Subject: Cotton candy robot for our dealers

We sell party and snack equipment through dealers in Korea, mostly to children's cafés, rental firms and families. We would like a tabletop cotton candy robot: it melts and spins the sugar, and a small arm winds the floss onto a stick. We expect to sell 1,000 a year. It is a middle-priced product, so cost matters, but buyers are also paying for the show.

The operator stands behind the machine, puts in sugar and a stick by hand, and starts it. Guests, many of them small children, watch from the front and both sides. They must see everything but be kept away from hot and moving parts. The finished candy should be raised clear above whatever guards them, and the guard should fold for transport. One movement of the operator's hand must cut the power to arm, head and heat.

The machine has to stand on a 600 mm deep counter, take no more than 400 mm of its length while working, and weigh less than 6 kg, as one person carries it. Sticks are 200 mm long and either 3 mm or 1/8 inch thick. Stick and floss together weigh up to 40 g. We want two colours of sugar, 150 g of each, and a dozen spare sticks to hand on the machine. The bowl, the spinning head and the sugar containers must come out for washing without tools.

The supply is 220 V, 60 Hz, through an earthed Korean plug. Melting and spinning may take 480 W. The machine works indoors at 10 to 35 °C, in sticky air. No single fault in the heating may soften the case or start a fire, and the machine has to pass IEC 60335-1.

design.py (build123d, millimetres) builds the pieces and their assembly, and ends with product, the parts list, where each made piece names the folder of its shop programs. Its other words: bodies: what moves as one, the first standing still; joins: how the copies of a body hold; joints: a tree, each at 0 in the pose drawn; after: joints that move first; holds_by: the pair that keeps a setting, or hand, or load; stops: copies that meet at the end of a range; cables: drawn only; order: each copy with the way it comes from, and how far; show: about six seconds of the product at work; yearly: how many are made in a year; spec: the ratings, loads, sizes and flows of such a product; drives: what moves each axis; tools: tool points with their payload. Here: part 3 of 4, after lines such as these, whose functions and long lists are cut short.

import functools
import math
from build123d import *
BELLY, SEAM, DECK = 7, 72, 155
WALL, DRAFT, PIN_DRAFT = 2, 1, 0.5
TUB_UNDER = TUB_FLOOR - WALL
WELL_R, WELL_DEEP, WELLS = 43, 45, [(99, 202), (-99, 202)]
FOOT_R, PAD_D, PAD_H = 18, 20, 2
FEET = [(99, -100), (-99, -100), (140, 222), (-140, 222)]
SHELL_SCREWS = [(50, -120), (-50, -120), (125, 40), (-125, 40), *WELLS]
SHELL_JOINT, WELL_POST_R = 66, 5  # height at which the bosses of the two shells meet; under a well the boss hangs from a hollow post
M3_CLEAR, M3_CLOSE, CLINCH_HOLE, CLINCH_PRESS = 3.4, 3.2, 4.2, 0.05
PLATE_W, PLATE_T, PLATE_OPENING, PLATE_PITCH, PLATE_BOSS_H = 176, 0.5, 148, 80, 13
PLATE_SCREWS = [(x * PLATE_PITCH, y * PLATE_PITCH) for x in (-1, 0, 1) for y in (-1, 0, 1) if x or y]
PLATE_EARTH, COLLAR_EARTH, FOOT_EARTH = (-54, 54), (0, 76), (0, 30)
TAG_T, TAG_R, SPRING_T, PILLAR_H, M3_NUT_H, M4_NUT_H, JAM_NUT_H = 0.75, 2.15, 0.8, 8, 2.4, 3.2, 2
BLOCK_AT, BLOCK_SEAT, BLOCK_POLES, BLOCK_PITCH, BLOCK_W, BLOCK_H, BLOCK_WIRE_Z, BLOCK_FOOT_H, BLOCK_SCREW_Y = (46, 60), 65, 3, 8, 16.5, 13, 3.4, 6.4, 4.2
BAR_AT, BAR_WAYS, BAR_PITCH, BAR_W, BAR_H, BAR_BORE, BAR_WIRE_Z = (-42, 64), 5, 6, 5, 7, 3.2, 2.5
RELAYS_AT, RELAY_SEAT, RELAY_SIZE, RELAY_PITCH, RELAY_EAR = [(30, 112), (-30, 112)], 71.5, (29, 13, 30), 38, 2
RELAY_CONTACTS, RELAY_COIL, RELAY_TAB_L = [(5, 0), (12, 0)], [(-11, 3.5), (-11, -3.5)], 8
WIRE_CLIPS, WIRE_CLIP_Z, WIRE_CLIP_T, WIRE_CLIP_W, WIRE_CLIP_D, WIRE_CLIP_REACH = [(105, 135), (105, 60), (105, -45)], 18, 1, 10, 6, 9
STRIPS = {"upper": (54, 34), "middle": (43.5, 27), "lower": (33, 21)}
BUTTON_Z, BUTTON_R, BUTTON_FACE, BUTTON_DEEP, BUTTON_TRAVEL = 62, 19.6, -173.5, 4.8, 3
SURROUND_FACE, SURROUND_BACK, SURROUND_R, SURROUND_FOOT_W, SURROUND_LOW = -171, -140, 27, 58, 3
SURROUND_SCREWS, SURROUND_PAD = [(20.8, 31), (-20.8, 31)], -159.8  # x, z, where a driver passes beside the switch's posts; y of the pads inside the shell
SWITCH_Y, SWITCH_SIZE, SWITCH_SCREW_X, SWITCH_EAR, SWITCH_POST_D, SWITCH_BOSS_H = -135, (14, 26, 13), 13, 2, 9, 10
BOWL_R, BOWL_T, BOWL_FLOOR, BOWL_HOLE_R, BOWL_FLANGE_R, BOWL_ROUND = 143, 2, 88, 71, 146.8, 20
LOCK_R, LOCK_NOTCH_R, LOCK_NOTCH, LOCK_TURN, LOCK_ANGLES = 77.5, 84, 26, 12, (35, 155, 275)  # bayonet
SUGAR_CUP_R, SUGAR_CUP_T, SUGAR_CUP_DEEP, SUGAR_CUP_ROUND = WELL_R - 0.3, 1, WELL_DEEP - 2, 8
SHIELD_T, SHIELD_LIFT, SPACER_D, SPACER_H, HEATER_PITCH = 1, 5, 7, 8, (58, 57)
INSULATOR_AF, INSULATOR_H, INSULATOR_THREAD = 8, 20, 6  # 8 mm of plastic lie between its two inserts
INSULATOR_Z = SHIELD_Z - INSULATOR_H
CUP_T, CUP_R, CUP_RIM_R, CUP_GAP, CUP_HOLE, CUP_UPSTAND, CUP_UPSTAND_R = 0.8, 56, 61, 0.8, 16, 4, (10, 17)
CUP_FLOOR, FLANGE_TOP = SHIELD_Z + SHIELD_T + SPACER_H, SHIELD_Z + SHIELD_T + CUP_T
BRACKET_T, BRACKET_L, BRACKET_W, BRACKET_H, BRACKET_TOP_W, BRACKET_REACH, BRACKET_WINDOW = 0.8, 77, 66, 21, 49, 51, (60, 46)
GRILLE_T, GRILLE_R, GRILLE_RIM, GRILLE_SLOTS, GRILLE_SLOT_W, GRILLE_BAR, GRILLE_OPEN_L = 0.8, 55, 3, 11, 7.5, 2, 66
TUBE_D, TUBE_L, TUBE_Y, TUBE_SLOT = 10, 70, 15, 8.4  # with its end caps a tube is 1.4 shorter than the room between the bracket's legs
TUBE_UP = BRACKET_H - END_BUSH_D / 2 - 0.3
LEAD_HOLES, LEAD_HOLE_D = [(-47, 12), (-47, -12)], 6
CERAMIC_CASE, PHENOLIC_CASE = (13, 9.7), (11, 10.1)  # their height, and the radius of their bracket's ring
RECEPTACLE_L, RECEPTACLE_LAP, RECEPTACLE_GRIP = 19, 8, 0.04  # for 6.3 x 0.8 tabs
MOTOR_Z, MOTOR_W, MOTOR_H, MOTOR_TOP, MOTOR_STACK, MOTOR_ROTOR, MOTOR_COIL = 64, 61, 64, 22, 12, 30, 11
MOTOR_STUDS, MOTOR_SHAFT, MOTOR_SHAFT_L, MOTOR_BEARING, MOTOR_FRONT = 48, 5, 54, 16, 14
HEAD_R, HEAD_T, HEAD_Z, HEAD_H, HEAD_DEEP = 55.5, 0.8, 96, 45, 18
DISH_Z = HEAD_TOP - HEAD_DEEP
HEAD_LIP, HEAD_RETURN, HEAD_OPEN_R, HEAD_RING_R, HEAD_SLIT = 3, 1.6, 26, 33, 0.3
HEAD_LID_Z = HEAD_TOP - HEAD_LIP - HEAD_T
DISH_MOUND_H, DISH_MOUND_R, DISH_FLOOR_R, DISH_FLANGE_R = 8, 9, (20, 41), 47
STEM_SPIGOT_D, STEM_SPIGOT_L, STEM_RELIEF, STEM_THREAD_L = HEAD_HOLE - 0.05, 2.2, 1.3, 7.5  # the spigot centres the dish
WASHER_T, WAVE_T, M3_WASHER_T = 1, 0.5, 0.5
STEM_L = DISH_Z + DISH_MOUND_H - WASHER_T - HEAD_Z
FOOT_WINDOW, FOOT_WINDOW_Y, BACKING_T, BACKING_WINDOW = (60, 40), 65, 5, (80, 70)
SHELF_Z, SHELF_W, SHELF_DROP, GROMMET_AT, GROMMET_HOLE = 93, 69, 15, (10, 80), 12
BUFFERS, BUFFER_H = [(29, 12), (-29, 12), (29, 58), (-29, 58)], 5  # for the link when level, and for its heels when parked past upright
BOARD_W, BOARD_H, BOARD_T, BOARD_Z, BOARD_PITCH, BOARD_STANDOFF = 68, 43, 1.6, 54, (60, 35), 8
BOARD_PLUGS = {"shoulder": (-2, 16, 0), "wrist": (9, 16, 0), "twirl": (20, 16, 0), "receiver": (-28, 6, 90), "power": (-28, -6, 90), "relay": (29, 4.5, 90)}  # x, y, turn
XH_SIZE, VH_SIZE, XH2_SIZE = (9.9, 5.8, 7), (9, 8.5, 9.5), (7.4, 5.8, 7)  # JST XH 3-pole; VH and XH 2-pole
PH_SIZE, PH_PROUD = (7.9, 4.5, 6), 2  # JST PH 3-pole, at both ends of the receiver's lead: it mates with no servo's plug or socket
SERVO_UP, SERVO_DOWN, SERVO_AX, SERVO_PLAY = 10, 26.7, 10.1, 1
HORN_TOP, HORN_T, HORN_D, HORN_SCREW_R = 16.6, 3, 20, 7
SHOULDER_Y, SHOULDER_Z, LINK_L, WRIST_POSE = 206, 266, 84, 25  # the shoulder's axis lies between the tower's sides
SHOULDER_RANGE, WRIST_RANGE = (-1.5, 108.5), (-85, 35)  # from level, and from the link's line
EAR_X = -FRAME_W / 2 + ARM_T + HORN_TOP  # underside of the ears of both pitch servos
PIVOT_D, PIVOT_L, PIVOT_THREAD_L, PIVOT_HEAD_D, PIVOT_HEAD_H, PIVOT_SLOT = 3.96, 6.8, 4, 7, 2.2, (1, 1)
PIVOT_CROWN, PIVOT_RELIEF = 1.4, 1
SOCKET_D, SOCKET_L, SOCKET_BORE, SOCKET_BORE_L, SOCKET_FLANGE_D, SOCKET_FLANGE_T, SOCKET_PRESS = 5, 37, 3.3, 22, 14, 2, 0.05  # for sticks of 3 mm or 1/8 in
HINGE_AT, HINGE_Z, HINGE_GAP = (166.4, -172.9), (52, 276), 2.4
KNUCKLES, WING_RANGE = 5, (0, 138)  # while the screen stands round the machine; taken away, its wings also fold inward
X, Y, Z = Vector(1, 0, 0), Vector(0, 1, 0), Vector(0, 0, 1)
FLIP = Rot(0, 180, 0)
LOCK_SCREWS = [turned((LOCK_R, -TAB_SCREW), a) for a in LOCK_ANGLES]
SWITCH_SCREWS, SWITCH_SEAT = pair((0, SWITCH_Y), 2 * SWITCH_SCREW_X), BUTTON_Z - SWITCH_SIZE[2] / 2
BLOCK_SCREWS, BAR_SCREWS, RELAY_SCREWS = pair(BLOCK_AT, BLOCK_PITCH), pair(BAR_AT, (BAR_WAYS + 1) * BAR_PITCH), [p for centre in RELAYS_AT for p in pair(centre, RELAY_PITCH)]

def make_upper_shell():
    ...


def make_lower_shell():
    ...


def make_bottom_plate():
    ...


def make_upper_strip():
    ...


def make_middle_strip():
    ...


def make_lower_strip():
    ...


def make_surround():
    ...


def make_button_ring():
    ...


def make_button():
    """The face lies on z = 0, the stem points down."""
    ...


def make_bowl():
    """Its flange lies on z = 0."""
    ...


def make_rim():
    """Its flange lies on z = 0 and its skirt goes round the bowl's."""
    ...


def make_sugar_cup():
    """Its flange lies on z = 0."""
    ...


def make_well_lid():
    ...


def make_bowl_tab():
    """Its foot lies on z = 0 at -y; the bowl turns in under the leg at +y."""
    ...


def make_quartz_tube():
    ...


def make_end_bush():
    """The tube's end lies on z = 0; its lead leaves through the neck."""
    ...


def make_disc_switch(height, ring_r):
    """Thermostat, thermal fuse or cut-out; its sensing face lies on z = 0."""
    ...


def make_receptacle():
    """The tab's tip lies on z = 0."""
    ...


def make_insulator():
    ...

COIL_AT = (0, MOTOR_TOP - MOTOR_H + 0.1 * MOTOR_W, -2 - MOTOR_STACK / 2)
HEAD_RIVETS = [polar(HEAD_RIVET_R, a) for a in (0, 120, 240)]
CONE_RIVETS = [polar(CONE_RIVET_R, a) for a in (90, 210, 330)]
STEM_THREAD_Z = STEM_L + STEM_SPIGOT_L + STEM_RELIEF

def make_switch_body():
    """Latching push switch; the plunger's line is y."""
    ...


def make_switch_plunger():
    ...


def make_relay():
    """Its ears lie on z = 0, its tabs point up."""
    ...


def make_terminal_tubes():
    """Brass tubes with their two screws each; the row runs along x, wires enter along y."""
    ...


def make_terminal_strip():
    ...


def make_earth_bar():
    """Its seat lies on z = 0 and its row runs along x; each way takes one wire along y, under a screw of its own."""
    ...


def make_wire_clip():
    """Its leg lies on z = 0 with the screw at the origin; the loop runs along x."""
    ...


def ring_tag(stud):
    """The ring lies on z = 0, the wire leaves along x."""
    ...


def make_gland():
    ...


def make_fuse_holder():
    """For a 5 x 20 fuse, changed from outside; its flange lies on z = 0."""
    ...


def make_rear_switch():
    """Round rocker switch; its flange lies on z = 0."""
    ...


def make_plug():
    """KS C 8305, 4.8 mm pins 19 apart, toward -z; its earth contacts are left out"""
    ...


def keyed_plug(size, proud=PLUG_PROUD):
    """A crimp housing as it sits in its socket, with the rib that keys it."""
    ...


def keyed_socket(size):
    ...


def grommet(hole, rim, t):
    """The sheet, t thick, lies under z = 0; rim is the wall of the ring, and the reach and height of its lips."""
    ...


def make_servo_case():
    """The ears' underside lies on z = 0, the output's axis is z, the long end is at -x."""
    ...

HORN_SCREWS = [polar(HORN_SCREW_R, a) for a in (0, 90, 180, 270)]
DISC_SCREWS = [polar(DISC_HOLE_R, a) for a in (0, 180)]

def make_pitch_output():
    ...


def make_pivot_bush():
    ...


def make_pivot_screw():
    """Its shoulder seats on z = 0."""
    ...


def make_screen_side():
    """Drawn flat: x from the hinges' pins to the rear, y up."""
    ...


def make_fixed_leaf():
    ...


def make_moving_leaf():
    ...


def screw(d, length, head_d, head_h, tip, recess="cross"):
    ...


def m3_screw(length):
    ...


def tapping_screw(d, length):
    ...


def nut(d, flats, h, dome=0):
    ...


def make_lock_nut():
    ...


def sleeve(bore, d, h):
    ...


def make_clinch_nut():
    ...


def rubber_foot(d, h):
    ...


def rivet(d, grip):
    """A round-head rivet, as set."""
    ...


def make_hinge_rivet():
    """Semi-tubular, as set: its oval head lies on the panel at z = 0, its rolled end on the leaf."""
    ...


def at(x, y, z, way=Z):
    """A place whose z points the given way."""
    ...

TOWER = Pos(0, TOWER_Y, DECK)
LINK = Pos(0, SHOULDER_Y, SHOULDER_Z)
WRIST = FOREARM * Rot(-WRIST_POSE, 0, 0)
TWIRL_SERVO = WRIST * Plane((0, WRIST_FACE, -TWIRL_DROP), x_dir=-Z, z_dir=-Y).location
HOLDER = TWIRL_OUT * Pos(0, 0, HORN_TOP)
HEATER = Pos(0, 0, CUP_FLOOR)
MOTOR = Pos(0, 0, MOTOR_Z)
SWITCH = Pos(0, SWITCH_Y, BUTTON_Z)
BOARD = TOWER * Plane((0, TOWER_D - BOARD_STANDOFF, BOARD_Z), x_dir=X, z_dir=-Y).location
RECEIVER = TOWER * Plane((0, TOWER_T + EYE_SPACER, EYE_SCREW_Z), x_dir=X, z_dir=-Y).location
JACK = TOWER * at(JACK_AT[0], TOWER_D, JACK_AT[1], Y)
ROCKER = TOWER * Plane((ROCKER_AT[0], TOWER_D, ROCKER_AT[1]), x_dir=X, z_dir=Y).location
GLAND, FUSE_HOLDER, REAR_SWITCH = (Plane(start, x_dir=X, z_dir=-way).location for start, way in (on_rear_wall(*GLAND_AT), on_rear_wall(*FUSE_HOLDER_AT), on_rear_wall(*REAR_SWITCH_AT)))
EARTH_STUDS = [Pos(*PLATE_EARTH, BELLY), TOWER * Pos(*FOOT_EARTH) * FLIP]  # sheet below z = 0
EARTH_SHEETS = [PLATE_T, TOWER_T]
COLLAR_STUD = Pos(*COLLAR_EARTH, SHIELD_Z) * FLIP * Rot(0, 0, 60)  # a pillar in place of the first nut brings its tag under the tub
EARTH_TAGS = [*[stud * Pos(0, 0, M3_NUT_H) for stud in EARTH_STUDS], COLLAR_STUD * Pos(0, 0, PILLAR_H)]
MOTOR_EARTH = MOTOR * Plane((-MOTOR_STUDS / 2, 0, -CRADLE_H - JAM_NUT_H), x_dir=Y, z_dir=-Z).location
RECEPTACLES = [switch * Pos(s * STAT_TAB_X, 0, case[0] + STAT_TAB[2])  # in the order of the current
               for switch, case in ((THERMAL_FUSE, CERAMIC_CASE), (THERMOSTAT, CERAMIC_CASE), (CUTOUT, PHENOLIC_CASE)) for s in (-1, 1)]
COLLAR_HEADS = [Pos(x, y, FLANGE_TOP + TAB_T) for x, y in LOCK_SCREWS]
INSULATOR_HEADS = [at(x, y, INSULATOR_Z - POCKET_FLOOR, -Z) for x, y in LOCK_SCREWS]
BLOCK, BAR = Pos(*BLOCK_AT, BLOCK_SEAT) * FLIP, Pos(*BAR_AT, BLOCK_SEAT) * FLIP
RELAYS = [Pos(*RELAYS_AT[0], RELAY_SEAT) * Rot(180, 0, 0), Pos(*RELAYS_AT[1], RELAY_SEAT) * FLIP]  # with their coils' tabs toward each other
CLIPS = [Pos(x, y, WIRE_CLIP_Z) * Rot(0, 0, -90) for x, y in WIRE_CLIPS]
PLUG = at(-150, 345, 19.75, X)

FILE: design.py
# ---------------------------------------------------------------- product

def copies(name, *numbers):
    """Names of copies: one number counts them from 1, two give the first and the last."""
    return [f"{name}-{k}" for k in range(numbers[0] if len(numbers) > 1 else 1, numbers[-1] + 1)]


def spot(place, x=0, y=0, z=0):
    return [round(v, 3) for v in (place * Pos(x, y, z)).position]


def way_of(place, x=0, y=0, z=1):
    return [round(b - a, 3) for a, b in zip(spot(place), spot(place, x, y, z))]


def put(names, way=None, travel=30):
    step = {"put": [names] if isinstance(names, str) else names}
    return step | {"from": list(way), "travel": travel} if way else step


def put_round(names, *path):
    return {"put": names, "path": [list(move) for move in path]}


def group(name, *steps):
    return {"group": name, "steps": list(steps)}


def made(name, material, finish, **more):
    return {name: {"folder": name.lower().replace(" ", "_"), "material": material, "finish": finish, **more}}


def bought(name, *uses, **more):
    return {use: {"bought": name, **more} for use in uses}


def thread(male, d, pitch, start, end):
    return {"male": male, "d": d, "pitch": pitch, "from": list(start), "to": list(end)}


def horn_threads(holes):
    return [thread(False, 3, 0.5, (x, y, HORN_TOP), (x, y, HORN_TOP - HORN_T)) for x, y in holes]


def cable(d, finish, *stations):
    """A station is a point on the frame, or a body's name and a point."""
    stations = [s if isinstance(s[0], str) else ("frame", s) for s in stations]
    points = [Vector(*p) for _, p in stations]
    legs = [(b - a).normalized() for a, b in zip(points, points[1:])]
    ways = [legs[0], *((a + b).normalized() for a, b in zip(legs, legs[1:])), legs[-1]]
    return {"d": d, "finish": finish, "through": [[body, [round(v, 3) for v in p], [round(v, 3) for v in way]] for (body, p), way in zip(stations, ways)]}


PINK, DEEP_PINK, TOWER_PAINT = "#f48fa6 plastic", "#ee3d72 plastic", "#f6dade paint"
PITCH_UNIT, TWIRL_UNIT = "digital hobby servo 6 V, 180 deg, 1.75 N m, with round aluminium horn", "continuous hobby servo 6 V, 0.4 N m, with round aluminium horn"
MOTOR_UNIT, SWITCH_UNIT = "shaded-pole motor 220 V 60 Hz, 20 W, frame 61, stack 12, 3200 rpm, anticlockwise seen from the shaft's end, impedance protected", "latching push switch 250 V 10 A, push on, push off"
HINGE_UNIT, BLOCK_UNIT = "five-knuckle butt hinge 40 x 25 x 1, zinc-plated steel, plain holes", "screw terminal block, 3 poles at 8 mm, 2.5 mm2, 450 V"

PIECES = {
    **made("Upper shell", "ABS V0", PINK), **made("Lower shell", "ABS V0", PINK), **made("Bottom plate", "galvanised steel DX51D", "zinc steel"),
    **made("Upper strip", "ABS", "chrome"), **made("Middle strip", "ABS", "chrome"), **made("Lower strip", "ABS", "chrome"),
    **made("Surround", "ABS", "#b9bcc0 paint"), **made("Button ring", "ABS", "chrome"), **made("Button", "ABS", PINK),
    **made("Bowl", "PP", DEEP_PINK), **made("Rim", "copolyester", "clear"), **made("Bowl tab", "stainless steel 304", "stainless steel"),
    **made("Sugar cup", "PP", DEEP_PINK), **made("Well lid", "SAN", "clear"),
    **made("Heater cup", "aluminium 3003-H14", "aluminium"), **made("Heater collar", "aluminium 3003-H14", "polished aluminium"), **made("Heat shield", "aluminium 3003-H14", "aluminium"),
    **made("Tube bracket", "stainless steel 304", "stainless steel"), **made("Grille", "stainless steel 304", "stainless steel"),
    **made("Motor cradle", "PBT-GF30 V0", "black plastic"),
    **made("Stem", "stainless steel 303", "stainless steel", threads=[thread(True, 4, 0.7, (0, 0, STEM_THREAD_Z), (0, 0, STEM_L + STEM_THREAD_L))]),
    **made("Dish", "aluminium 3003-H14", "aluminium"), **made("Head cone", "aluminium 3003-H14", "aluminium"),
    **made("Head lid", "aluminium 3003-H14", "#1c1c1c paint"),  # a black non-stick coat for food
    **made("Backing plate", "aluminium 5052-H32", "aluminium"), **made("Tower foot", "steel DC01", "zinc steel"), **made("Shelf", "aluminium 5052-H32", "#3a3c3a paint"),
    # The pink outside of the tower's sides and of the link cover is a printed film over their dark coat
    **made("Right side", "aluminium 5052-H32", TOWER_PAINT, inside="#3a3c3a paint"), **made("Left side", "aluminium 5052-H32", TOWER_PAINT, inside="#3a3c3a paint"),
    **made("Tower front", "aluminium 5052-H32", TOWER_PAINT), **made("Tower back", "aluminium 5052-H32", TOWER_PAINT),
    **made("Board", "FR4", "green"),
    **made("Saddle", "aluminium 5052-H32", "#1c1c1c paint"), **made("Link frame", "aluminium 5052-H32", "#1c1c1c paint"), **made("Link cover", "aluminium 5052-H32", "#f0aab4 paint", inside="#1c1c1c paint"),
    **made("Wrist plate", "aluminium 5052-H32", "aluminium"), **made("Wrist bracket", "aluminium 5052-H32", "#1c1c1c paint"),
    **made("Pivot screw", "stainless steel 303", "stainless steel", threads=[thread(True, 3, 0.5, (0, 0, -PIVOT_RELIEF), (0, 0, -PIVOT_THREAD_L))]),
    **made("Holder disc", "acetal (POM)", "black plastic"), **made("Stick socket", "stainless steel 303", "stainless steel"), **made("Grip nose", "silicone", "#f2f2ee plastic"),
    **made("Screen front", "acrylic", "clear"), **made("Screen side", "acrylic", "clear"), **made("Warning label", "PET", "white plastic"),
    **bought("TAPPING 3.5x12", "Shell screw", "Plate screw", "Cradle screw"),
    **bought("TAPPING 2.9x9.5", "Surround screw", "Switch screw", "Relay screw", "Wire clip screw"), **bought("TAPPING 2.2x16", "Strip screw", "Bar screw"),
    # On tower and arm, screws that end in a horn, standoff or clinch nut are set with thread-locker, which is not drawn
    # The foot's screws pass through the deck and have a dry polyamide patch instead, as liquid locker cracks ABS; it is not drawn
    **bought("ISO7045 M3x5", "Side screw", "Cover screw", "Back screw", "Saddle screw", "Cut-out screw"),
    **bought("ISO7045 M3x6", "Front screw", "Board screw", "Thermostat screw"),
    **bought("ISO7045 M3x8", "Earth screw", "Foot screw", "Wrist screw", "Disc screw", "Collar screw", "Insulator screw"), **bought("ISO7089 M3", "Insulator washer"),
    **bought("ISO7045 M3x10", "Ear screw", "Twirl screw"),
    **bought("ISO7045 M3x12", "Receiver screw"), **bought("ISO7045 M3x14", "Heater screw", finish="stainless steel"), **bought("ISO7045 M3x16", "Collar stud"), **bought("ISO7380 M3x5", "Horn screw"),
    **bought("ISO4032 M3", "Earth nut", "Tag nut", "Thermostat nut", "Receiver nut"),
    **bought("ISO10511 M3", "Ear nut", "Wrist nut", "Twirl nut"),
    **bought("spring lock washer M3, DIN 127 B, 3.1 x 6.2 x 0.8", "Tag washer", "Heater washer", material="stainless steel", finish="stainless steel", grams=0.11),
    **bought("brass hexagon pillar M3 x 8, tapped through", "Earth pillar", material="brass", finish="brass", grams=1.4, threads=[thread(False, 3, 0.5, (0, 0, 0), (0, 0, PILLAR_H))]),
    **bought("ISO4032 M4", "Motor nut"), **bought("ISO4035 M4", "Jam nut"), **bought("DIN1587 M4", "Dome nut", finish="stainless steel"), **bought("DIN137 M4", "Wave washer", finish="stainless steel"),
    **bought("CLINCH M3", "Front nut", "Back nut", "Side nut", "Shelf nut", "Heater nut"),
    **bought("STANDOFF M3x8", "Board standoff"), **bought("STANDOFF M3x4", "Cover standoff", "Pivot nut"),
    **bought("FOOT 20x2", "Rubber foot"), **bought("FOOT 10x5", "Buffer"),
    **bought("GLAND M12", "Cord gland"), **bought("ISO4035 M12x1.5", "Gland nut", "Fuse nut"),
    **bought("ISO2338 2x12", "Cross pin"), **bought("RIVET 2x1.9", "Head rivet", finish="aluminium"), **bought("ISO7089 M2", "Slit washer", finish="stainless steel"),
    **bought("RIVET 3x1.6", "Grille rivet", finish="stainless steel"), **bought("SWITCH rocker", "Stop switch"),
    **bought("panel fuse holder 5 x 20, 250 V, M12 x 1.5, with a slow 3.15 A fuse", "Mains fuse", material="pa6", finish="black plastic", grams=5, threads=[thread(True, 12, 1.5, (0, 0, 0), (0, 0, -12))]),
    **bought("DC inlet for a 12 V 5 A adapter, barrel 5.5 x 2.1, M8 x 1", "Power socket", material="pa6", finish="black plastic", grams=3, threads=[thread(True, 8, 1, (0, 0, 0), (0, 0, -8))]),
    **bought("panel nut M8 x 1, 10 across flats", "Socket nut", material="brass", finish="nickel", grams=0.6, threads=[thread(False, 8, 1, (0, 0, 0), (0, 0, 2))]),
    **bought("large washer ISO7093 M4, 12 x 1, stainless", "Head washer", material="stainless steel", finish="stainless steel", grams=0.8),
    **bought("round spacer M3 x 6, bore 3.2, outside 6, nylon", "Receiver spacer", material="pa6", finish="white plastic", grams=0.15),
    **bought("steatite spacer 7 x 3.4 x 8", "Ceramic spacer", material="steatite ceramic", finish="white ceramic", grams=0.6),
    **bought("insulating pillar M3 x 20, 8 across flats, glass-filled polyamide V0 for 130 C, a brass insert 6 deep in each end", "Heater insulator", material="PA6-GF30 V0", finish="black plastic", grams=2.6,
             threads=[thread(False, 3, 0.5, (0, 0, z), (0, 0, z + s * INSULATOR_THREAD)) for z, s in ((0, 1), (INSULATOR_H, -1))]),
    **bought("steatite end cap 14 x 9.5 for a 10 mm quartz tube, neck 8", "Ceramic bush", material="steatite ceramic", finish="white ceramic", grams=2),
    **bought("quartz heater tube 10 x 70, 110 V 230 W, welded nickel leads in glass-fibre sleeves", "Quartz heater", material="quartz glass", finish="white ceramic", grams=9),
    **bought("ceramic bimetal disc thermostat, 180 C, opens when hot, 10 A", "Thermostat", material="steatite ceramic", finish="white ceramic", grams=7.9),
    **bought("one-shot disc thermal fuse, 230 C, never resets, 250 V 10 A, half-inch ceramic case with bracket", "Thermal fuse", material="steatite ceramic", finish="white ceramic", grams=7.9),
    **bought("bimetal disc thermostat, 80 C, opens when hot, 10 A", "Shield cut-out", material="phenolic", finish="black plastic", grams=6.1),
    # The tabs of motor, relay, switches and fuse holder have room for like receptacles, which are not drawn
    **bought("crimp receptacle for a 6.3 x 0.8 tab, nickel-plated steel", "Tab receptacle", material="steel", finish="nickel", grams=0.8),
    **bought("nylon cable clip for a 6 mm bundle, band 10 x 1, hole 3.4", "Wire clip", material="pa6", finish="black plastic", grams=0.5),
    **bought("aluminium axial impeller 60 x 8, five blades, pressed on a 5 mm shaft", "Fan", material="aluminium", finish="aluminium", grams=7.5),
    **bought("round rocker switch for a 20 mm hole, 250 V 6 A, one pole", "Rear switch", material="pa6", finish="black plastic", grams=7),
    **bought("power relay with mounting ears and tabs, coil 12 V 44 mA, one make contact 250 V 10 A", "Relay", material="pbt", finish="black plastic", grams=20),
    **bought(BLOCK_UNIT, "Terminal strip", material="pa6", finish="white plastic", grams=2.6), **bought(BLOCK_UNIT, "Strip terminals", material="brass", finish="brass", grams=4),
    **bought("brass earth terminal bar 5 x 7 x 42, 5 ways for 0.5 to 2.5 mm2, each with its own locking M3 screw", "Earth bar", material="brass", finish="brass", grams=12),
    **bought("crimp ring tag for an M3 stud and 0.5 to 1.5 mm2 of wire", "Earth tag", material="copper, tinned", finish="tin", grams=0.5),

    **bought("crimp ring tag for an M4 stud and 0.5 to 1.5 mm2 of wire", "Motor tag", material="copper, tinned", finish="tin", grams=0.6),
    **bought("earthed Korean mains plug 250 V 10 A, moulded on a 1.5 m cord 3 x 0.75 mm2", "Mains plug", material="pvc", finish="white plastic", grams=140),
    **bought(SWITCH_UNIT, "Mains switch", material="pa6", finish="black plastic", grams=9), **bought(SWITCH_UNIT, "Switch plunger", material="pom", finish="white plastic", grams=0.7),
    # The motor is ordered with a long shaft, reamed across for the pin. It turns one way only: the one in which the fan blows upward and the head's nut tightens
    **bought(MOTOR_UNIT, "Motor stator", material="electrical steel", finish="grey steel", grams=291,
             threads=[thread(True, 4, 0.7, (s * MOTOR_STUDS / 2, 0, -MOTOR_STACK - 4), (s * MOTOR_STUDS / 2, 0, -MOTOR_STACK - 13)) for s in (1, -1)]),
    **bought(MOTOR_UNIT, "Motor coil", material="copper wire", finish="#d9d23a plastic", grams=159), **bought(MOTOR_UNIT, "Motor rotor", material="steel", finish="steel", grams=67),
    **bought("infrared receiver module 38 kHz, 5 V, keyed three-pin JST PH socket", "Receiver", material="FR4", finish="#7d7230 plastic", grams=3),
    **bought("board connector JST XH, header B3B-XH-A, 3 A", "Lead socket", material="pa6", finish="white plastic", grams=0.3),
    **bought("board connector JST XH, crimp housing XHP-3, 3 A", "Lead plug", material="pa6", finish="white plastic", grams=0.3),
    **bought("board connector JST VH, header B2P-VH-B, 10 A", "Supply socket", material="pa6", finish="white plastic", grams=0.6),
    **bought("board connector JST VH, crimp housing VHR-2N, 10 A", "Supply plug", material="pa6", finish="white plastic", grams=0.6),
    **bought("board connector JST XH, header B2B-XH-A, 3 A", "Coil socket", material="pa6", finish="white plastic", grams=0.2),
    **bought("board connector JST XH, crimp housing XHP-2, 3 A", "Coil plug", material="pa6", finish="white plastic", grams=0.2),
    **bought("board connector JST PH, header B3B-PH-K, 2 A", "Receiver socket", material="pa6", finish="white plastic", grams=0.2),
    **bought("board connector JST PH, crimp housing PHR-3, 2 A", "Receiver plug", material="pa6", finish="white plastic", grams=0.1),
    **bought("rubber grommet for a 12 mm hole, 12 x 8, 1.2 mm panel", "Grommet", material="rubber", finish="black rubber", grams=0.9),
    **bought("silicone grommet for a 6 mm hole, bore 3, 1 mm sheet, 250 C", "Lead grommet", material="silicone", finish="#b5482f plastic", grams=0.25),
    **bought(PITCH_UNIT, "Pitch servo", material="pa6, glass-filled", finish="black plastic", grams=59),
    **bought(PITCH_UNIT, "Pitch horn", material="aluminium", finish="aluminium", grams=3.5, threads=horn_threads(HORN_SCREWS)),
    **bought(TWIRL_UNIT, "Twirl servo", material="pa6, glass-filled", finish="black plastic", grams=39),
    **bought(TWIRL_UNIT, "Twirl horn", material="aluminium", finish="#1c1c1c paint", grams=6.5, threads=horn_threads(DISC_SCREWS)),
    **bought("flanged sintered bush 4 x 8 x 4, flange 12 x 2", "Pivot bush", material="sintered bronze SINT-A50, oil-soaked", finish="bronze", grams=1.8),
    **bought(HINGE_UNIT, "Fixed leaf", material="zinc steel", finish="zinc steel", grams=6.3), **bought(HINGE_UNIT, "Moving leaf", material="zinc steel", finish="zinc steel", grams=4.5),
    **bought("semi-tubular rivet 3 x 6, oval head, steel, grips 4.2", "Panel rivet", "Leaf rivet", material="zinc steel", finish="zinc steel", grams=0.37, set=True),
}

BODIES = {
    "frame": ["Upper shell-1"],  # also takes the screen's front, though the screen only stands on the table round the machine
    "spinner": ["Motor rotor-1", "Fan-1", "Cross pin-1", "Stem-1", *copies("Head washer", 2), "Wave washer-1", "Dome nut-1", "Dish-1", "Head cone-1", "Head lid-1", *copies("Slit washer", 6), *copies("Head rivet", 6)],
    "button": ["Button-1", "Switch plunger-1"],
    "link": ["Link frame-1", "Link cover-1", *copies("Pitch horn", 2), *copies("Horn screw", 8), *copies("Pivot bush", 2), *copies("Cover standoff", 2), *copies("Cover screw", 2)],
    "wrist": ["Wrist bracket-1", "Wrist plate-1", "Pitch servo-2", "Twirl servo-1", "Pivot nut-2", "Pivot screw-2", *copies("Ear screw", 5, 8), *copies("Ear nut", 5, 8),
              *copies("Wrist screw", 2), *copies("Wrist nut", 2), *copies("Twirl screw", 4), *copies("Twirl nut", 4)],
    "holder": ["Twirl horn-1", "Holder disc-1", "Stick socket-1", "Grip nose-1", *copies("Disc screw", 2)],
    "right wing": ["Screen side-1", "Warning label-1", *copies("Moving leaf", 2), *copies("Leaf rivet", 4)],
    "left wing": ["Screen side-2", *copies("Moving leaf", 3, 4), *copies("Leaf rivet", 5, 8)],
}


def joined(kind, names, to):
    return [[name, to, kind] for name in names]


BOARD_SOCKETS, LEAD_PLUGS = ([*copies(f"Lead {part}", 3), f"Supply {part}-1", f"Coil {part}-1", f"Receiver {part}-1"] for part in ("socket", "plug"))

JOINS = [
    *joined("glue", [*copies("Rubber foot", 4), *copies("Upper strip", 2), *copies("Middle strip", 2), *copies("Lower strip", 2)], "Lower shell-1"),
    ["Button ring-1", "Surround-1", "glue"], ["Button-1", "Switch plunger-1", "press"], ["Rear switch-1", "Lower shell-1", "snap"],
    *joined("rests", ["Bowl-1", *copies("Sugar cup", 2)], "Upper shell-1"), ["Rim-1", "Bowl-1", "rests"], *joined("snap", copies("Bowl tab", 3), "Bowl-1"),
    *[[lid, cup, "rests"] for lid, cup in zip(copies("Well lid", 2), copies("Sugar cup", 2))],
    *joined("press", ["Cross pin-1", "Fan-1"], "Motor rotor-1"), ["Stem-1", "Cross pin-1", "rests"],
    *joined("snap", copies("Lead grommet", 2), "Heater cup-1"), *joined("snap", copies("Lead grommet", 3, 4), "Heat shield-1"),
    *joined("press", copies("Heater nut", 6), "Heat shield-1"),
    *joined("press", copies("Tab receptacle", 2), "Thermal fuse-1"), *joined("press", copies("Tab receptacle", 3, 4), "Thermostat-1"), *joined("press", copies("Tab receptacle", 5, 6), "Shield cut-out-1"),
    *joined("press", [*copies("Front nut", 2), *copies("Back nut", 2)], "Tower foot-1"),
    *joined("press", [*copies("Front nut", 3, 4), *copies("Back nut", 3, 4), *copies("Shelf nut", 2)], "Shelf-1"),
    *joined("press", [*copies("Side nut", 4), *copies("Board standoff", 4)], "Tower back-1"), ["Stop switch-1", "Tower back-1", "snap"],
    *joined("solder", BOARD_SOCKETS, "Board-1"),
    *[[plug, socket, "press"] for plug, socket in zip(LEAD_PLUGS, BOARD_SOCKETS)],  # the plugs hold by their contacts and a small catch, and come out by hand
    *joined("glue", copies("Buffer", 4), "Shelf-1"), ["Grommet-1", "Shelf-1", "snap"],
    ["Pivot nut-1", "Saddle-1", "press"], ["Pivot nut-2", "Wrist bracket-1", "press"],  # their hexagonal heads, sunk into the sheet, keep them from turning, and are drawn only as a press fit
    *joined("press", [*copies("Pivot bush", 2), *copies("Cover standoff", 2)], "Link frame-1"),
    ["Stick socket-1", "Holder disc-1", "press"],  # on a knurl, with its flange shut in by the horn
    ["Grip nose-1", "Stick socket-1", "glue"],  # silicone adhesive
    ["Warning label-1", "Screen side-1", "glue"],
    *[[f"{rivet}-{k}", f"{leaf}-{(k + 1) // 2}", "stake"] for rivet, leaf in (("Panel rivet", "Fixed leaf"), ("Leaf rivet", "Moving leaf")) for k in range(1, 9)],
]

FORWARD, WRIST_UP = Vector(way_of(WRIST, 0, -1, 0)), Vector(way_of(WRIST))
REARWARD = Vector(way_of(GLAND))
NUT_RUN = 6.2  # along an ear screw, until the nut is free

ORDER = [
    put("Upper shell-1"),
    group("foot", put("Tower foot-1"), put(copies("Front nut", 2), Y, 10), put(copies("Back nut", 2), -Y, 10), put("Earth screw-2", Z), put("Earth nut-2", -Z)),
    put("@foot", Z), put("Backing plate-1", -Z, 100), put(copies("Foot screw", 6), Z),
    put(copies("Heater insulator", 3), Z, 100), put(copies("Insulator washer", 3), -Z), put(copies("Insulator screw", 3), -Z),
    group("cup", put("Heater cup-1"), put(copies("Lead grommet", 2), -Z), put(["Thermostat-1", "Thermal fuse-1"], -Z), put(copies("Thermostat screw", 4), Z, 50),
          put(copies("Heater washer", 5, 8), -Z), put(copies("Thermostat nut", 4), -Z)),
    *[group(f"tube {k}", put(f"Quartz heater-{k}"), put(f"Ceramic bush-{2 * k - 1}", X, 10), put(f"Ceramic bush-{2 * k}", -X, 10)) for k in (1, 2)],
    group("tubes", put("Tube bracket-1"), put("@tube 1", Z), put("@tube 2", Z), put("Grille-1", Z), put(copies("Grille rivet", 2), Z)),
    group("heater", put("Heat shield-1"), put(copies("Heater nut", 4), -Z, 10), put(copies("Heater nut", 5, 6), Z, 10), put("Shield cut-out-1", -Z), put(copies("Cut-out screw", 2), -Z),
          put(copies("Lead grommet", 3, 4), Z), put(copies("Ceramic spacer", 4), Z), put("@cup", Z, 50),
          put("@tubes", Z, 60), put(copies("Heater washer", 4), Z, 60), put(copies("Heater screw", 4), Z, 60), put("Heater collar-1", Z, 60), put("Collar stud-1", Z, 70), put("Earth pillar-1", -Z)),
    put("@heater", Z, 110), put(copies("Bowl tab", 3), Z, 100), put(copies("Heater washer", 9, 11), Z, 100), put(copies("Collar screw", 3), Z, 100), put(copies("Tab receptacle", 6), -Z),
    put(copies("Earth tag", 2, 3), -Z, 100), put(copies("Tag washer", 2, 3), -Z, 100), put(copies("Tag nut", 2, 3), -Z, 100),
    group("motor", put("Motor cradle-1"), put(["Motor stator-1", "Motor coil-1", "Motor rotor-1"], Z, 50), put(copies("Jam nut", 2), -Z), put("Motor tag-1", -Z), put(copies("Motor nut", 2), -Z),
          put("Fan-1", Z, 40), put("Cross pin-1", X)),
    put("@motor", -Z, 80), put(copies("Cradle screw", 4), -Z, 50),
    put(copies("Relay", 2), -Z), put(copies("Relay screw", 4), -Z, 50), put(["Terminal strip-1", "Strip terminals-1"], -Z), put(copies("Strip screw", 2), -Z),
    put("Earth bar-1", -Z), put(copies("Bar screw", 2), -Z),
    # Each shell is wired while it lies open: the upper one to terminal strip and earth bar, the lower one from the cord through fuse and switches
    group("base", put("Lower shell-1"), put(["Upper strip-1", "Middle strip-1", "Lower strip-1"], X, 120), put(["Upper strip-2", "Middle strip-2", "Lower strip-2"], -X, 120),
          put("Surround-1", -Y, 40), put_round(copies("Surround screw", 2), Y * 12, Z * 60), put("Cord gland-1", REARWARD), put_round(["Gland nut-1"], -REARWARD * 12, Z * 60),
          put("Mains fuse-1", REARWARD, 45), put_round(["Fuse nut-1"], -REARWARD * 40, Z * 60), put("Rear switch-1", REARWARD), put_round(["Mains switch-1", "Switch plunger-1"], Z * 40), put(copies("Switch screw", 2), Z),
          put("Button-1", -Y), put("Button ring-1", -Y), put("Mains plug-1", Z), put(copies("Wire clip", 3), Z, 80), put(copies("Wire clip screw", 3), Z, 80), put(copies("Rubber foot", 4), -Z, 10)),
    put("@base", -Z, 100), put(copies("Shell screw", 6), -Z, 110),
    # Through the bottom opening, and from its middle, live and neutral go into the strip, and the earths of cord and plate into the bar: each under a screw that holds no other wire
    group("plate", put("Bottom plate-1"), put("Earth screw-1", -Z), put("Earth nut-1", Z), put("Earth tag-1", Z), put("Tag washer-1", Z), put("Tag nut-1", Z)),
    put("@plate", -Z), put(copies("Plate screw", 8), -Z),
    group("back", put("Tower back-1"), put(["Side nut-1", "Side nut-3"], -X, 10), put(["Side nut-2", "Side nut-4"], X, 10), put(copies("Board standoff", 4), Y),
          put("Power socket-1", Y), put("Socket nut-1", -Y), put("Stop switch-1", Y),
          group("board", put("Board-1"), put(BOARD_SOCKETS, -Y)), put("@board", -Y), put(copies("Board screw", 4), -Y), put(LEAD_PLUGS, -Y)),
    put(["Right side-1", "Left side-1"], Z, 110),
    group("front", put("Tower front-1"), put("Receiver screw-1", -Y), put("Receiver spacer-1", Y), put("Receiver-1", Y), put("Receiver nut-1", Y)),
    put("@front", -Y), put(copies("Front screw", 2), -Y),
    group("holder", put("Holder disc-1"), put("Stick socket-1", -FORWARD, 45), put("Grip nose-1", FORWARD)),
    group("wrist", put("Wrist bracket-1"), put("Pivot nut-2", X, 10), put(["Twirl servo-1", "Twirl horn-1"], FORWARD, 40), put(copies("Twirl screw", 2), FORWARD), put(copies("Twirl screw", 3, 4), -FORWARD, 40),
          put_round(copies("Twirl nut", 2), -FORWARD * NUT_RUN, WRIST_UP * 50), put_round(copies("Twirl nut", 3, 4), FORWARD * NUT_RUN, -WRIST_UP * 20),
          put("Wrist plate-1", -FORWARD, 70), put(copies("Wrist screw", 2), -X), put_round(copies("Wrist nut", 2), X * NUT_RUN, WRIST_UP * 50),
          put("@holder", FORWARD), put(copies("Disc screw", 2), FORWARD, 50)),
    group("link", put("Link frame-1"), put(copies("Pivot bush", 2), X), put("Cover standoff-1", -X, 10), put("Cover standoff-2", X, 10),
          put(["Pitch servo-1", "Pitch horn-1"], -Z, 40), put(copies("Horn screw", 4), -X), put(["Pitch servo-2", "Pitch horn-2"], -Z, 50), put(copies("Horn screw", 5, 8), -X)),
    # At each joint the pivot screw goes in first and the servo's ears are screwed down last, in their wide holes, so that output and pivot are in line
    group("arm", put("Shelf-1"), put(copies("Front nut", 3, 4), Y, 10), put(copies("Back nut", 3, 4), -Y, 10), put(copies("Shelf nut", 2), -Z), put("Grommet-1", Z), put(copies("Buffer", 4), Z),
          group("saddle", put("Saddle-1"), put("Pivot nut-1", X, 10)), put("@saddle", Z), put(copies("Saddle screw", 2), Z, 50),
          put("@link", Z, 50), put("Pivot screw-1", X), put(copies("Ear screw", 4), -X),
          put_round(copies("Ear nut", 2), X * NUT_RUN, -Y * 15, -Z * 30), put_round(copies("Ear nut", 3, 4), X * NUT_RUN, Z * 30),
          put("@wrist", -WRIST_UP, 50), put("Pivot screw-2", X), put(copies("Ear screw", 5, 8), -X),
          put_round(copies("Ear nut", 5, 6), X * NUT_RUN, FORWARD * 20), put_round(copies("Ear nut", 7, 8), X * NUT_RUN, -WRIST_UP * 50),
          put("Link cover-1", Z, 50), put("Cover screw-1", X), put("Cover screw-2", -X)),
    group("head", put("Dish-1"), put(copies("Slit washer", 4, 6), Z), put("Head cone-1", Z), put(copies("Head rivet", 4, 6), Z), put(copies("Slit washer", 3), Z), put("Head lid-1", Z), put(copies("Head rivet", 3), Z),
          put("Head washer-1", -Z), put("Stem-1", -Z), put("Head washer-2", Z), put("Wave washer-1", Z), put("Dome nut-1", Z)),
    {"put": ["Bowl-1"], "turn": {"at": [0, 0, DECK], "axis": [0, 0, 1], "angle": LOCK_TURN}, "from": [0, 0, 1], "travel": 160},  # for washing it comes out with the arm raised
    put("@head", Z, 90), put("Rim-1", Z, 120),
    put("@arm", Z, 120), put(copies("Front screw", 3, 4), -Y),
    # The back comes off by itself, with board, socket and switch; the leads are plugged in before it is closed
    put("@back", Y, 50), put(copies("Back screw", 4), Y), put(["Side screw-1", "Side screw-3"], X), put(["Side screw-2", "Side screw-4"], -X),
    put(copies("Sugar cup", 2), Z, 50), put(copies("Well lid", 2), Z),
    group("screen", put("Screen front-1"), put([*copies("Fixed leaf", 4), *copies("Moving leaf", 4)], Y), put(copies("Panel rivet", 8), -Y),
          put("Screen side-1", X), put(copies("Leaf rivet", 4), X), put("Screen side-2", -X), put(copies("Leaf rivet", 5, 8), -X), put("Warning label-1", X)),
    put("@screen", Z, 340),  # it is drawn forward by hand to reach the button
]


def on(place, *points, body="frame"):
    return [(body, spot(place, *p)) for p in points]


def to_board(plug, lane):
    """From the shelf's grommet down to a plug on the board."""
    x, y = GROMMET_AT[0], GROMMET_AT[1] + lane
    return [*on(TOWER, (x, y, SHELF_Z + 3), (x, y, SHELF_Z - 4), (x, y - 7, SHELF_Z - 13)), *plugged(plug, (0, 7, 32), (0, 0, 24), (0, 0, 9))]


def plugged(plug, *offsets):
    return on(BOARD * Pos(*BOARD_PLUGS[plug][:2]), *offsets)


def in_cord(k):
    """One core of the mains cord, from the plug through the gland."""
    return [(x, y, z + k * CORE_D) for x, y, z in (*CORD, spot(GLAND, z=-26))]


def pole(k, side):
    """Into pole k of the terminal strip, from the front (-1) or the rear (1)."""
    return on(BLOCK, *[((k - (BLOCK_POLES + 1) / 2) * -BLOCK_PITCH, side * y, BLOCK_WIRE_Z) for y in (BLOCK_W, BLOCK_SCREW_Y)])


def earthed(k, side):
    """Into way k of the earth bar, from the front (-1) or the rear (1)."""
    return on(BAR, *[((k - (BAR_WAYS + 1) / 2) * BAR_PITCH, side * y, BAR_WIRE_Z) for y in (9, -1)])


def clipped(k, x=0, z=0):
    """Forward through a wire clip."""
    return on(CLIPS[k], *[(along, x - WIRE_CLIP_REACH, WIRE_CLIP_D / 2 + WIRE_CLIP_T + z) for along in (-8, 8)])


def flat_lead(*stations):
    """Ground, supply and signal, side by side."""
    return [cable(LEAD_D, colour, *[(body, Vector(*p) + X * k * LEAD_D) for body, p in stations]) for k, colour in ((-1, LEAD), (0, "red plastic"), (1, "#e08a1e plastic"))]


def through_link(x):
    """Under the link's roof, over the shoulder servo, and round the shoulder's axis in a slack loop."""
    return [*on(LINK, (x, -60, 8), (x, -42, 17), (x, -12, 17), body="link"), *on(LINK, (x, 8, 17), (x, 19, 7), (x, 22, -4), (x, 33, -6))]


LEAD_X, LEAD_D, CORE_D = EAR_X + SERVO_DOWN - 4, 1.3, 2.2
LEAD, LIVE, NEUTRAL, EARTH, SLEEVED = "black rubber", "#7a4420 plastic", "#2a55b8 plastic", "#9db82a plastic", "white glass fibre"
CORD = [spot(PLUG, z=58), spot(PLUG, z=75), (-50, 335, 30), *[spot(GLAND, z=z) for z in (30, 20, -8, -14)]]
TUBE_Z, TUBE_END = CUP_T + TUBE_UP, TUBE_L / 2
SWITCH_TABS = [on(SWITCH, (x, 19, 0), (x, 31, 0)) for x in (4, -4)]
MOTOR_TABS = [on(MOTOR * Pos(x, *COIL_AT[1:]), (0, 16, -38), (0, 3, -33), (0, 0, -23)) for x in (9, -9)]
FUSE_IN, FUSE_OUT, STAT_IN, STAT_OUT, CUTOUT_IN, CUTOUT_OUT = (on(place, (0, 0, RECEPTACLE_L - RECEPTACLE_LAP - 1), (0, 0, RECEPTACLE_L - 5)) for place in RECEPTACLES)
RELAY_TABS, SECOND_TABS = ([on(relay, (x, y, RELAY_SIZE[2] + RELAY_TAB_L - 2), (x, y, RELAY_SIZE[2] + RELAY_TAB_L + 7)) for x, y in RELAY_CONTACTS + RELAY_COIL] for relay in RELAYS)
TUBE_LEADS = [on(HEATER, (-TUBE_END, s * TUBE_Y, TUBE_Z), (-TUBE_END - 6, s * TUBE_Y, TUBE_Z), (x, y, TUBE_Z - 8), (x, y, -3), (x, y, TUB_UNDER - CUP_FLOOR - 1)) for s, (x, y) in zip((1, -1), LEAD_HOLES)]
TUBE_LINK = [(TUBE_END, TUBE_Y, TUBE_Z), (TUBE_END + 6, TUBE_Y, TUBE_Z), (TUBE_END + 13, 8, TUBE_Z - 1)]  # half of it; the leads are welded together in its middle
FUSE_TABS = [on(FUSE_HOLDER, (0, 0, -35), (0, 0, -46)), on(FUSE_HOLDER, (0, 5.5, -26), (3, 9, -38))]
ROCKER_TABS = [on(ROCKER, (x, 0, -16), (x, 0, -26)) for x in (-3.5, 3.5)]
REAR_TABS = [on(REAR_SWITCH, (x, 0, -17), (x, 0, -27)) for x in (-4, 4)]
PLATE_TAG, FOOT_TAG, COLLAR_TAG, MOTOR_TAG = (on(tag, (14, 0, TAG_R), (24, 0, 4)) for tag in (*EARTH_TAGS, MOTOR_EARTH))
LOAD, SWITCHED, RETURN = range(1, BLOCK_POLES + 1)  # poles of the terminal strip
FOOT_WAY, COLLAR_WAY, MOTOR_WAY, PLATE_WAY, CORD_WAY = range(1, BAR_WAYS + 1)  # ways of the earth bar

# Mains, 220 V 60 Hz 2.3 A: plug, 3 x 0.75 mm2 cord, gland, slow 3.15 A fuse, rear switch (6 A), push switch (10 A), terminal strip, two relays in series (10 A), terminal strip. From there in parallel, to the strip's neutral pole:
#   the spinner motor with its fan (20 W); and thermal fuse (230 C), thermostat (180 C), the shield's cut-out (80 C) and both quartz heaters in series (460 W).
#   If the thermostat sticks, the thermal fuse opens for good before the cup reaches 250 C, and the fan runs on. If the fan stalls, the cut-out holds the shield under 95 C.
# Earth: the cord's core, left longer than its live one, has a way of its own in the earth bar; so have the wires to tower foot, bottom plate, motor, and heater collar with the shield,
#   to which four sprung screws bond the cup. Wires under screws end in ferrules.
# 12 V 5 A from a certified adapter: socket, stop switch (10 A), board plug J1, 5 A fuse. From there by J6 and a double-insulated pair to the coils of both relays, in parallel (88 mA),
#   which the controller switches with a transistor.
# The stop switch breaks the only feed of the board: all three servos are dead, and both relays have dropped spinner and heater, within 0.05 s and whatever the program does.
#   The arm then only sinks against its gears, until its stick or the front buffers bear it. Switched on again, nothing starts until a key of the remote is pressed.
# 6 V 5 A, 7 A peak, from the board's step-down converter: shoulder servo on J2 and wrist servo on J3 (2.3 A each at stall), twirl servo on J4 (1 A), each by a flat three-wire lead
#   with its own driver and, in the two pitch servos, a potentiometer; none has a brake.
# 5 V 0.1 A from the board's regulator: controller, and the infrared receiver on J5, whose smaller plug series keeps its lead and the servos' from being swapped.
CABLES = [
    cable(6.8, "white plastic", *CORD),
    cable(CORE_D, LIVE, *in_cord(1), (-34, 232, 43), (-18, 222, 42), *FUSE_TABS[0][::-1]),
    cable(CORE_D, LIVE, *FUSE_TABS[1], (14, 233, 34), (27, 240, 38), *REAR_TABS[0][::-1]),
    cable(CORE_D, LIVE, *REAR_TABS[1], (50, 232, 38), (88, 172, 24), *clipped(0, 1.4, -0.8), *clipped(1), *clipped(2, 1.2), (70, -85, 34), (16, -90, 58), *SWITCH_TABS[0][::-1]),
    cable(CORE_D, LIVE, *SWITCH_TABS[1], (10, -84, 52), (66, -80, 32), *clipped(2, -1.2)[::-1], (86, -5, 30), (50, 26, 55), *pole(SWITCHED, -1)),
    cable(CORE_D, LIVE, *pole(SWITCHED, 1)[::-1], (45, 90, 52), (43, 90, 27), (42, 101, 17), *RELAY_TABS[1][::-1]),
    cable(CORE_D, LIVE, *RELAY_TABS[0], (29, 103, 17), (0, 103, 16), (-29, 103, 17), *SECOND_TABS[0][::-1]),
    cable(CORE_D, LIVE, *SECOND_TABS[1], (-36, 95, 17), (-6, 95, 16), (24, 95, 17), (35, 90, 27), (37, 90, 52), *pole(LOAD, 1)),
    cable(CORE_D, LIVE, *pole(LOAD, -1)[::-1], (38, 34, 50), (22, 20, 24), *MOTOR_TABS[0]),
    cable(CORE_D, SLEEVED, *pole(LOAD, -1)[::-1], (45, 33, 55), (31, 24, 36), *FUSE_IN[::-1]),
    cable(CORE_D, SLEEVED, *FUSE_OUT, (0, 44, 50), *STAT_IN[::-1]),
    cable(CORE_D, SLEEVED, *STAT_OUT, (-15, 35, 38), (-28, 41, 33), *CUTOUT_IN[::-1]),
    cable(CORE_D, SLEEVED, *CUTOUT_OUT, (-45, 26, 43), (-47, 16, 51), *TUBE_LEADS[0][::-1]),
    cable(CORE_D, SLEEVED, *on(HEATER, *TUBE_LINK, *[(x, -y, z) for x, y, z in TUBE_LINK[::-1]])),
    cable(CORE_D, SLEEVED, *TUBE_LEADS[1], (-52, -13, 69), (-62, -2, 52), (-48, 30, 30), (4, 56, 29), (50, 74, 37), (56, 82, 52), *pole(RETURN, 1)),
    cable(CORE_D, NEUTRAL, *pole(RETURN, 1)[::-1], (49, 85, 54), (48, 73, 32), (10, 26, 20), *MOTOR_TABS[1]),
    cable(CORE_D, NEUTRAL, *in_cord(0), (-30, 205, 38), (70, 168, 27), *clipped(0, -1.5, -0.8), (86, 100, 28), (68, 46, 40), (58, 35, 53), *pole(RETURN, -1)),
    cable(CORE_D, EARTH, *in_cord(-1), (-46, 205, 30), (-62, 130, 18), (-66, 66, 28), (-61, 45, 40), (-57, 44, 58), *earthed(CORD_WAY, -1)),
    cable(CORE_D, EARTH, *earthed(FOOT_WAY, 1)[::-1], (-16, 96, 60), (-2, 112, 58), (-12, 134, 60), (-36, 155, 66), (-40, 180, 100), (-38, 190, 135), *FOOT_TAG[::-1]),
    cable(CORE_D, EARTH, *earthed(COLLAR_WAY, 1)[::-1], (-35, 92, 68), (-25, 103, 73), *COLLAR_TAG[::-1]),
    # The bottom plate's earth lies in a loop, so that the plate can be laid beside its opening
    cable(CORE_D, EARTH, *earthed(PLATE_WAY, -1)[::-1], (-48, 47, 55), (-46, 52, 38), (-38, 80, 24), (-18, 88, 22), (-10, 70, 20), *PLATE_TAG[::-1]),
    cable(CORE_D, EARTH, *earthed(MOTOR_WAY, -1)[::-1], (-42, 48, 57), (-38, 50, 42), (-27, 40, 36), *MOTOR_TAG[::-1]),
    *[cable(1.8, colour, *RELAY_TABS[k], (19 + 2 * s, 124, 17), (14 + s, 148, 26), (8 + s, 178, 54), *on(TOWER, (s, FOOT_WINDOW_Y - 4, -40), (s, FOOT_WINDOW_Y, -8), (s, FOOT_WINDOW_Y, 6), (4 + s, 52, 28)),
            *plugged("relay", (-6, s, 32), (0, s, 20), (0, s, 9))) for k, s, colour in ((2, 1.2, "red plastic"), (3, -1.2, LEAD))],
    # From coil to coil
    *[cable(1.8, colour, *RELAY_TABS[k], (9, y, 19), (-9, y, 19), *SECOND_TABS[5 - k][::-1]) for k, y, colour in ((2, 108.5, "red plastic"), (3, 115.5, LEAD))],
    cable(1.8, "red plastic", *on(JACK, (0, 0, -13), (0, 0, -22)), *on(TOWER, (-4, 64, 22)), *ROCKER_TABS[0][::-1]),
    cable(1.8, "red plastic", *ROCKER_TABS[1], *on(TOWER, (4, 56, 28), (-20, 58, 38)), *plugged("power", (0, -2, 20), (0, -2, 12))),
    cable(1.8, LEAD, *on(JACK, (-2.5, 0, -13), (-2.5, 0, -22)), *on(TOWER, (-23, 61, 34)), *plugged("power", (0, 2, 20), (0, 2, 12))),
    # The receiver's lead hangs in a loop, so that it is plugged in while the tower's back is off
    *flat_lead(*on(RECEIVER, (0, -8.5, -BOARD_T - PH_SIZE[2]), (0, -8.5, -22)), *on(TOWER, (-4, 33, 20), (-12, 33, 8), (-24, 42, 10), (-28, 44, 34), (-28, 48, 56)),
               *plugged("receiver", (0, 0, 28), (0, 0, 9))),
    *flat_lead(*on(LINK, (LEAD_X, SERVO_AX, 0), (LEAD_X, 15, -1), (LEAD_X, 23, -5), (13, 33, -7)), *to_board("shoulder", -2)),
    *flat_lead(*on(WRIST, (LEAD_X, SERVO_AX, 0), (LEAD_X - 1, 16, 2), body="wrist"), *through_link(10), *to_board("wrist", 0)),
    *flat_lead(*on(TWIRL_SERVO, (SERVO_AX, 0, 4 - SERVO_DOWN), (SERVO_AX + 3, 0, 3 - SERVO_DOWN), (SERVO_AX + 3, 0, -4 - SERVO_DOWN), (0, 0, -4 - SERVO_DOWN), (-26, 0, -3 - SERVO_DOWN), body="wrist"),
          *on(WRIST, (4, 10, -15), body="wrist"), *through_link(5.5), *to_board("twirl", 2)),
]

product = {
    "name": "Cotton candy robot",
    "yearly": 1000,
    "pieces": PIECES,
    "bodies": BODIES,
    "joins": JOINS,
    "joints": [
        {"name": "shoulder", "type": "hinge", "on": "frame", "moves": "link", "at": spot(LINK), "axis": [-1, 0, 0], "range": list(SHOULDER_RANGE)},
        # The wrist folds right in only with the link upright; lower down the controller keeps it clear of the tower
        {"name": "wrist", "type": "hinge", "on": "link", "moves": "wrist", "at": spot(WRIST), "axis": [-1, 0, 0], "range": [a - WRIST_POSE for a in WRIST_RANGE], "after": {"shoulder": 90}},
        {"name": "twirl", "type": "hinge", "on": "wrist", "moves": "holder", "at": spot(HOLDER), "axis": list(FORWARD)},
        {"name": "spinner", "type": "hinge", "on": "frame", "moves": "spinner", "at": [0, 0, MOTOR_Z], "axis": [0, 0, 1]},
        {"name": "button", "type": "slide", "on": "frame", "moves": "button", "at": [0, BUTTON_FACE, BUTTON_Z], "axis": [0, 1, 0], "range": [0, BUTTON_TRAVEL], "holds_by": ["Switch plunger-1", "Mains switch-1"]},
        # The wings are swung by hand, and stay where they are put by standing on the table
        *[{"name": name, "type": "hinge", "on": "frame", "moves": name, "at": [s * HINGE_AT[0], HINGE_AT[1], HINGE_Z[0]], "axis": [0, 0, -s], "range": list(WING_RANGE), "holds_by": "hand"}
          for name, s in (("right wing", 1), ("left wing", -1))],
    ],
    "stops": [{"joint": "button", "at": BUTTON_TRAVEL, "between": ["Switch plunger-1", "Mains switch-1"]}],
    "drives": [
        {"joint": "shoulder", "by": ["Pitch servo-1", "Pitch horn-1"], "rated": 0.58, "peak": 1.75, "speed": 330, "brake": False},
        {"joint": "wrist", "by": ["Pitch servo-2", "Pitch horn-2"], "rated": 0.58, "peak": 1.75, "speed": 330, "brake": False},
        {"joint": "twirl", "by": ["Twirl servo-1", "Twirl horn-1"], "rated": 0.13, "peak": 0.4, "speed": 315, "brake": False},
        {"joint": "spinner", "by": ["Motor stator-1", "Motor rotor-1"], "rated": 0.01, "peak": 0.013, "speed": 19200, "brake": False},
    ],
    "tools": [{"on": "Stick socket-1", "at": spot(HOLDER, z=SOCKET_L), "payload_kg": 0.04}],  # stick and floss; their weight acts about 110 mm further out
    "cables": CABLES,
    "order": ORDER,
    "show": [
        {"move": {"button": BUTTON_TRAVEL}, "seconds": 0.3},
        {"move": {"shoulder": 30, "wrist": -70, "twirl": 180, "spinner": 1440}, "seconds": 1.2},
        {"move": {"shoulder": 12, "wrist": -40, "twirl": 500, "spinner": 3600}, "seconds": 1.1},
        {"move": {"shoulder": 40, "wrist": -66, "twirl": 820, "spinner": 5760}, "seconds": 1.1},
        {"move": {"shoulder": 26, "wrist": -52, "twirl": 1140, "spinner": 7920}, "seconds": 1.1},
        {"move": {"shoulder": 70, "wrist": -10, "twirl": 1440, "spinner": 10080}, "seconds": 1.3},
    ],
    "spec": {"grams": 4100, "volts": 220, "watts": 480, "hot": {"Quartz heater-1": 800, "Quartz heater-2": 800, "Heater cup-1": 180, "Dish-1": 200}},
}

if __name__ == "__main__":
    m3x5, m3x6, m3x8, m3x10, m3x12, m3x14, m3x16 = (m3_screw(length) for length in (5, 6, 8, 10, 12, 14, 16))
    horn_screw, hinge_rivet = screw(3, 5, 5.7, 1.65, (2.3, 0.35), "hexagon"), make_hinge_rivet()
    big_tapper, small_tapper, tiny_tapper = tapping_screw(3.5, 12), tapping_screw(2.9, 9.5), tapping_screw(2.2, 16)
    m3_nut, m4_nut, jam_nut, m12_nut, lock_nut, clinch = nut(3, 5.5, M3_NUT_H), nut(4, 7, M4_NUT_H), nut(4, 7, JAM_NUT_H), nut(12, 18, 6), make_lock_nut(), make_clinch_nut()
    strips = {"upper": make_upper_strip(), "middle": make_middle_strip(), "lower": make_lower_strip()}
    sugar_cup, lid, tab, tube, end_bush = make_sugar_cup(), make_well_lid(), make_bowl_tab(), make_quartz_tube(), make_end_bush()
    tag, spring_washer, receptacle, wire_clip = ring_tag(3), sleeve(3.1, 6.2, SPRING_T), make_receptacle(), make_wire_clip()
    disc_switch, insulator, m3_washer = make_disc_switch(*CERAMIC_CASE), make_insulator(), sleeve(M3_CLOSE, 7, M3_WASHER_T)
    relay = make_relay()
    pad, buffer, head_rivet = rubber_foot(PAD_D, PAD_H), rubber_foot(10, BUFFER_H), rivet(2, 2 * HEAD_T + HEAD_SLIT)
    grille_rivet, lead_grommet = rivet(3, GRILLE_T + BRACKET_T), grommet(LEAD_HOLE_D, 1.5, SHIELD_T)
    spacer, washer, shim = sleeve(M3_CLEAR, SPACER_D, SPACER_H), sleeve(4.3, 12, WASHER_T), sleeve(2.2, 5, HEAD_SLIT)
    long_standoff, short_standoff = sleeve(3, CLINCH_HOLE, BOARD_STANDOFF), sleeve(3, CLINCH_HOLE + CLINCH_PRESS, 4)
    servo, pitch_output, bush, pivot = make_servo_case(), make_pitch_output(), make_pivot_bush(), make_pivot_screw()
    lead_socket, lead_plug = keyed_socket(XH_SIZE), keyed_plug(XH_SIZE)
    side_panel, fixed_leaf, moving_leaf = make_screen_side(), make_fixed_leaf(), make_moving_leaf()
    mound, dish_floor = DISH_Z + DISH_MOUND_H, DISH_Z + HEAD_T
    slits = [Pos(x, y, z) for places, z in ((HEAD_RIVETS, HEAD_LID_Z - HEAD_SLIT), (CONE_RIVETS, dish_floor)) for x, y in places]
    assembly = Compound(children=[
        make_upper_shell(),  # Upper shell-1
        make_lower_shell(),  # Lower shell-1
        *[at(x, y, SHELL_JOINT - WALL, -Z) * big_tapper for x, y in SHELL_SCREWS],  # Shell screw
        Pos(0, 0, BELLY - PLATE_T) * make_bottom_plate(),  # Bottom plate-1
        *[at(x, y, BELLY - PLATE_T, -Z) * big_tapper for x, y in PLATE_SCREWS],  # Plate screw
        *[Pos(x, y, PAD_H) * pad for x, y in FEET],  # Rubber foot
        *[Pos(0, 0, STRIPS["upper"][0]) * side * strips["upper"] for side in (Pos(), FLIP)],  # Upper strip
        *[Pos(0, 0, STRIPS["middle"][0]) * side * strips["middle"] for side in (Pos(), FLIP)],  # Middle strip
        *[Pos(0, 0, STRIPS["lower"][0]) * side * strips["lower"] for side in (Pos(), FLIP)],  # Lower strip
        make_surround(),  # Surround-1
        *[at(x, SURROUND_PAD + 0.03, z, Y) * small_tapper for x, z in SURROUND_SCREWS],  # Surround screw

        at(0, SURROUND_FACE, BUTTON_Z, -Y) * make_button_ring(),  # Button ring-1
        Plane((0, BUTTON_FACE, BUTTON_Z), x_dir=X, z_dir=-Y).location * make_button(),  # Button-1
        SWITCH * make_switch_body(),  # Mains switch-1
        SWITCH * make_switch_plunger(),  # Switch plunger-1
        *[Pos(x, y, SWITCH_SEAT + SWITCH_EAR) * small_tapper for x, y in SWITCH_SCREWS],  # Switch screw
        GLAND * make_gland(),  # Cord gland-1
        GLAND * at(0, 0, -WALL, -Z) * m12_nut,  # Gland nut-1
        FUSE_HOLDER * make_fuse_holder(),  # Mains fuse-1
        FUSE_HOLDER * at(0, 0, -WALL, -Z) * m12_nut,  # Fuse nut-1
        REAR_SWITCH * make_rear_switch(),  # Rear switch-1
        PLUG * make_plug(),  # Mains plug-1
        *[place * wire_clip for place in CLIPS],  # Wire clip
        *[place * Pos(0, 0, 2 * WIRE_CLIP_T) * small_tapper for place in CLIPS],  # Wire clip screw
        BLOCK * make_terminal_strip(),  # Terminal strip-1
        BLOCK * make_terminal_tubes(),  # Strip terminals-1
        *[at(x, y, BLOCK_SEAT - BLOCK_FOOT_H, -Z) * tiny_tapper for x, y in BLOCK_SCREWS],  # Strip screw
        BAR * make_earth_bar(),  # Earth bar-1
        *[at(x, y, BLOCK_SEAT - BAR_H, -Z) * tiny_tapper for x, y in BAR_SCREWS],  # Bar screw
        *[place * relay for place in RELAYS],  # Relay
        *[at(x, y, RELAY_SEAT - RELAY_EAR, -Z) * small_tapper for x, y in RELAY_SCREWS],  # Relay screw
        *[place * at(0, 0, -t, -Z) * m3x8 for place, t in zip(EARTH_STUDS, EARTH_SHEETS)],  # Earth screw
        *[place * m3_nut for place in EARTH_STUDS],  # Earth nut
        Pos(*COLLAR_EARTH, FLANGE_TOP) * m3x16,  # Collar stud-1
        COLLAR_STUD * nut(3, 5.5, PILLAR_H),  # Earth pillar-1
        *[place * tag for place in EARTH_TAGS],  # Earth tag
        *[place * Pos(0, 0, TAG_T) * spring_washer for place in EARTH_TAGS],  # Tag washer
        *[place * Pos(0, 0, TAG_T + SPRING_T) * m3_nut for place in EARTH_TAGS],  # Tag nut
        Pos(0, 0, DECK) * Rot(0, 0, LOCK_ANGLES[0] - LOCK_TURN) * make_bowl(),  # Bowl-1
        Pos(0, 0, DECK + BOWL_T) * make_rim(),  # Rim-1
        *[Pos(x, y, DECK) * sugar_cup for x, y in WELLS],  # Sugar cup
        *[Pos(x, y, DECK + SUGAR_CUP_T) * lid for x, y in WELLS],  # Well lid
        *[Rot(0, 0, a) * Pos(LOCK_R, 0, FLANGE_TOP) * tab for a in LOCK_ANGLES],  # Bowl tab
        *[place * Pos(0, 0, SPRING_T) * m3x8 for place in COLLAR_HEADS],  # Collar screw
        *[Pos(x, y, INSULATOR_Z) * insulator for x, y in LOCK_SCREWS],  # Heater insulator
        *[place * m3_washer for place in INSULATOR_HEADS],  # Insulator washer
        *[place * Pos(0, 0, M3_WASHER_T) * m3x8 for place in INSULATOR_HEADS],  # Insulator screw
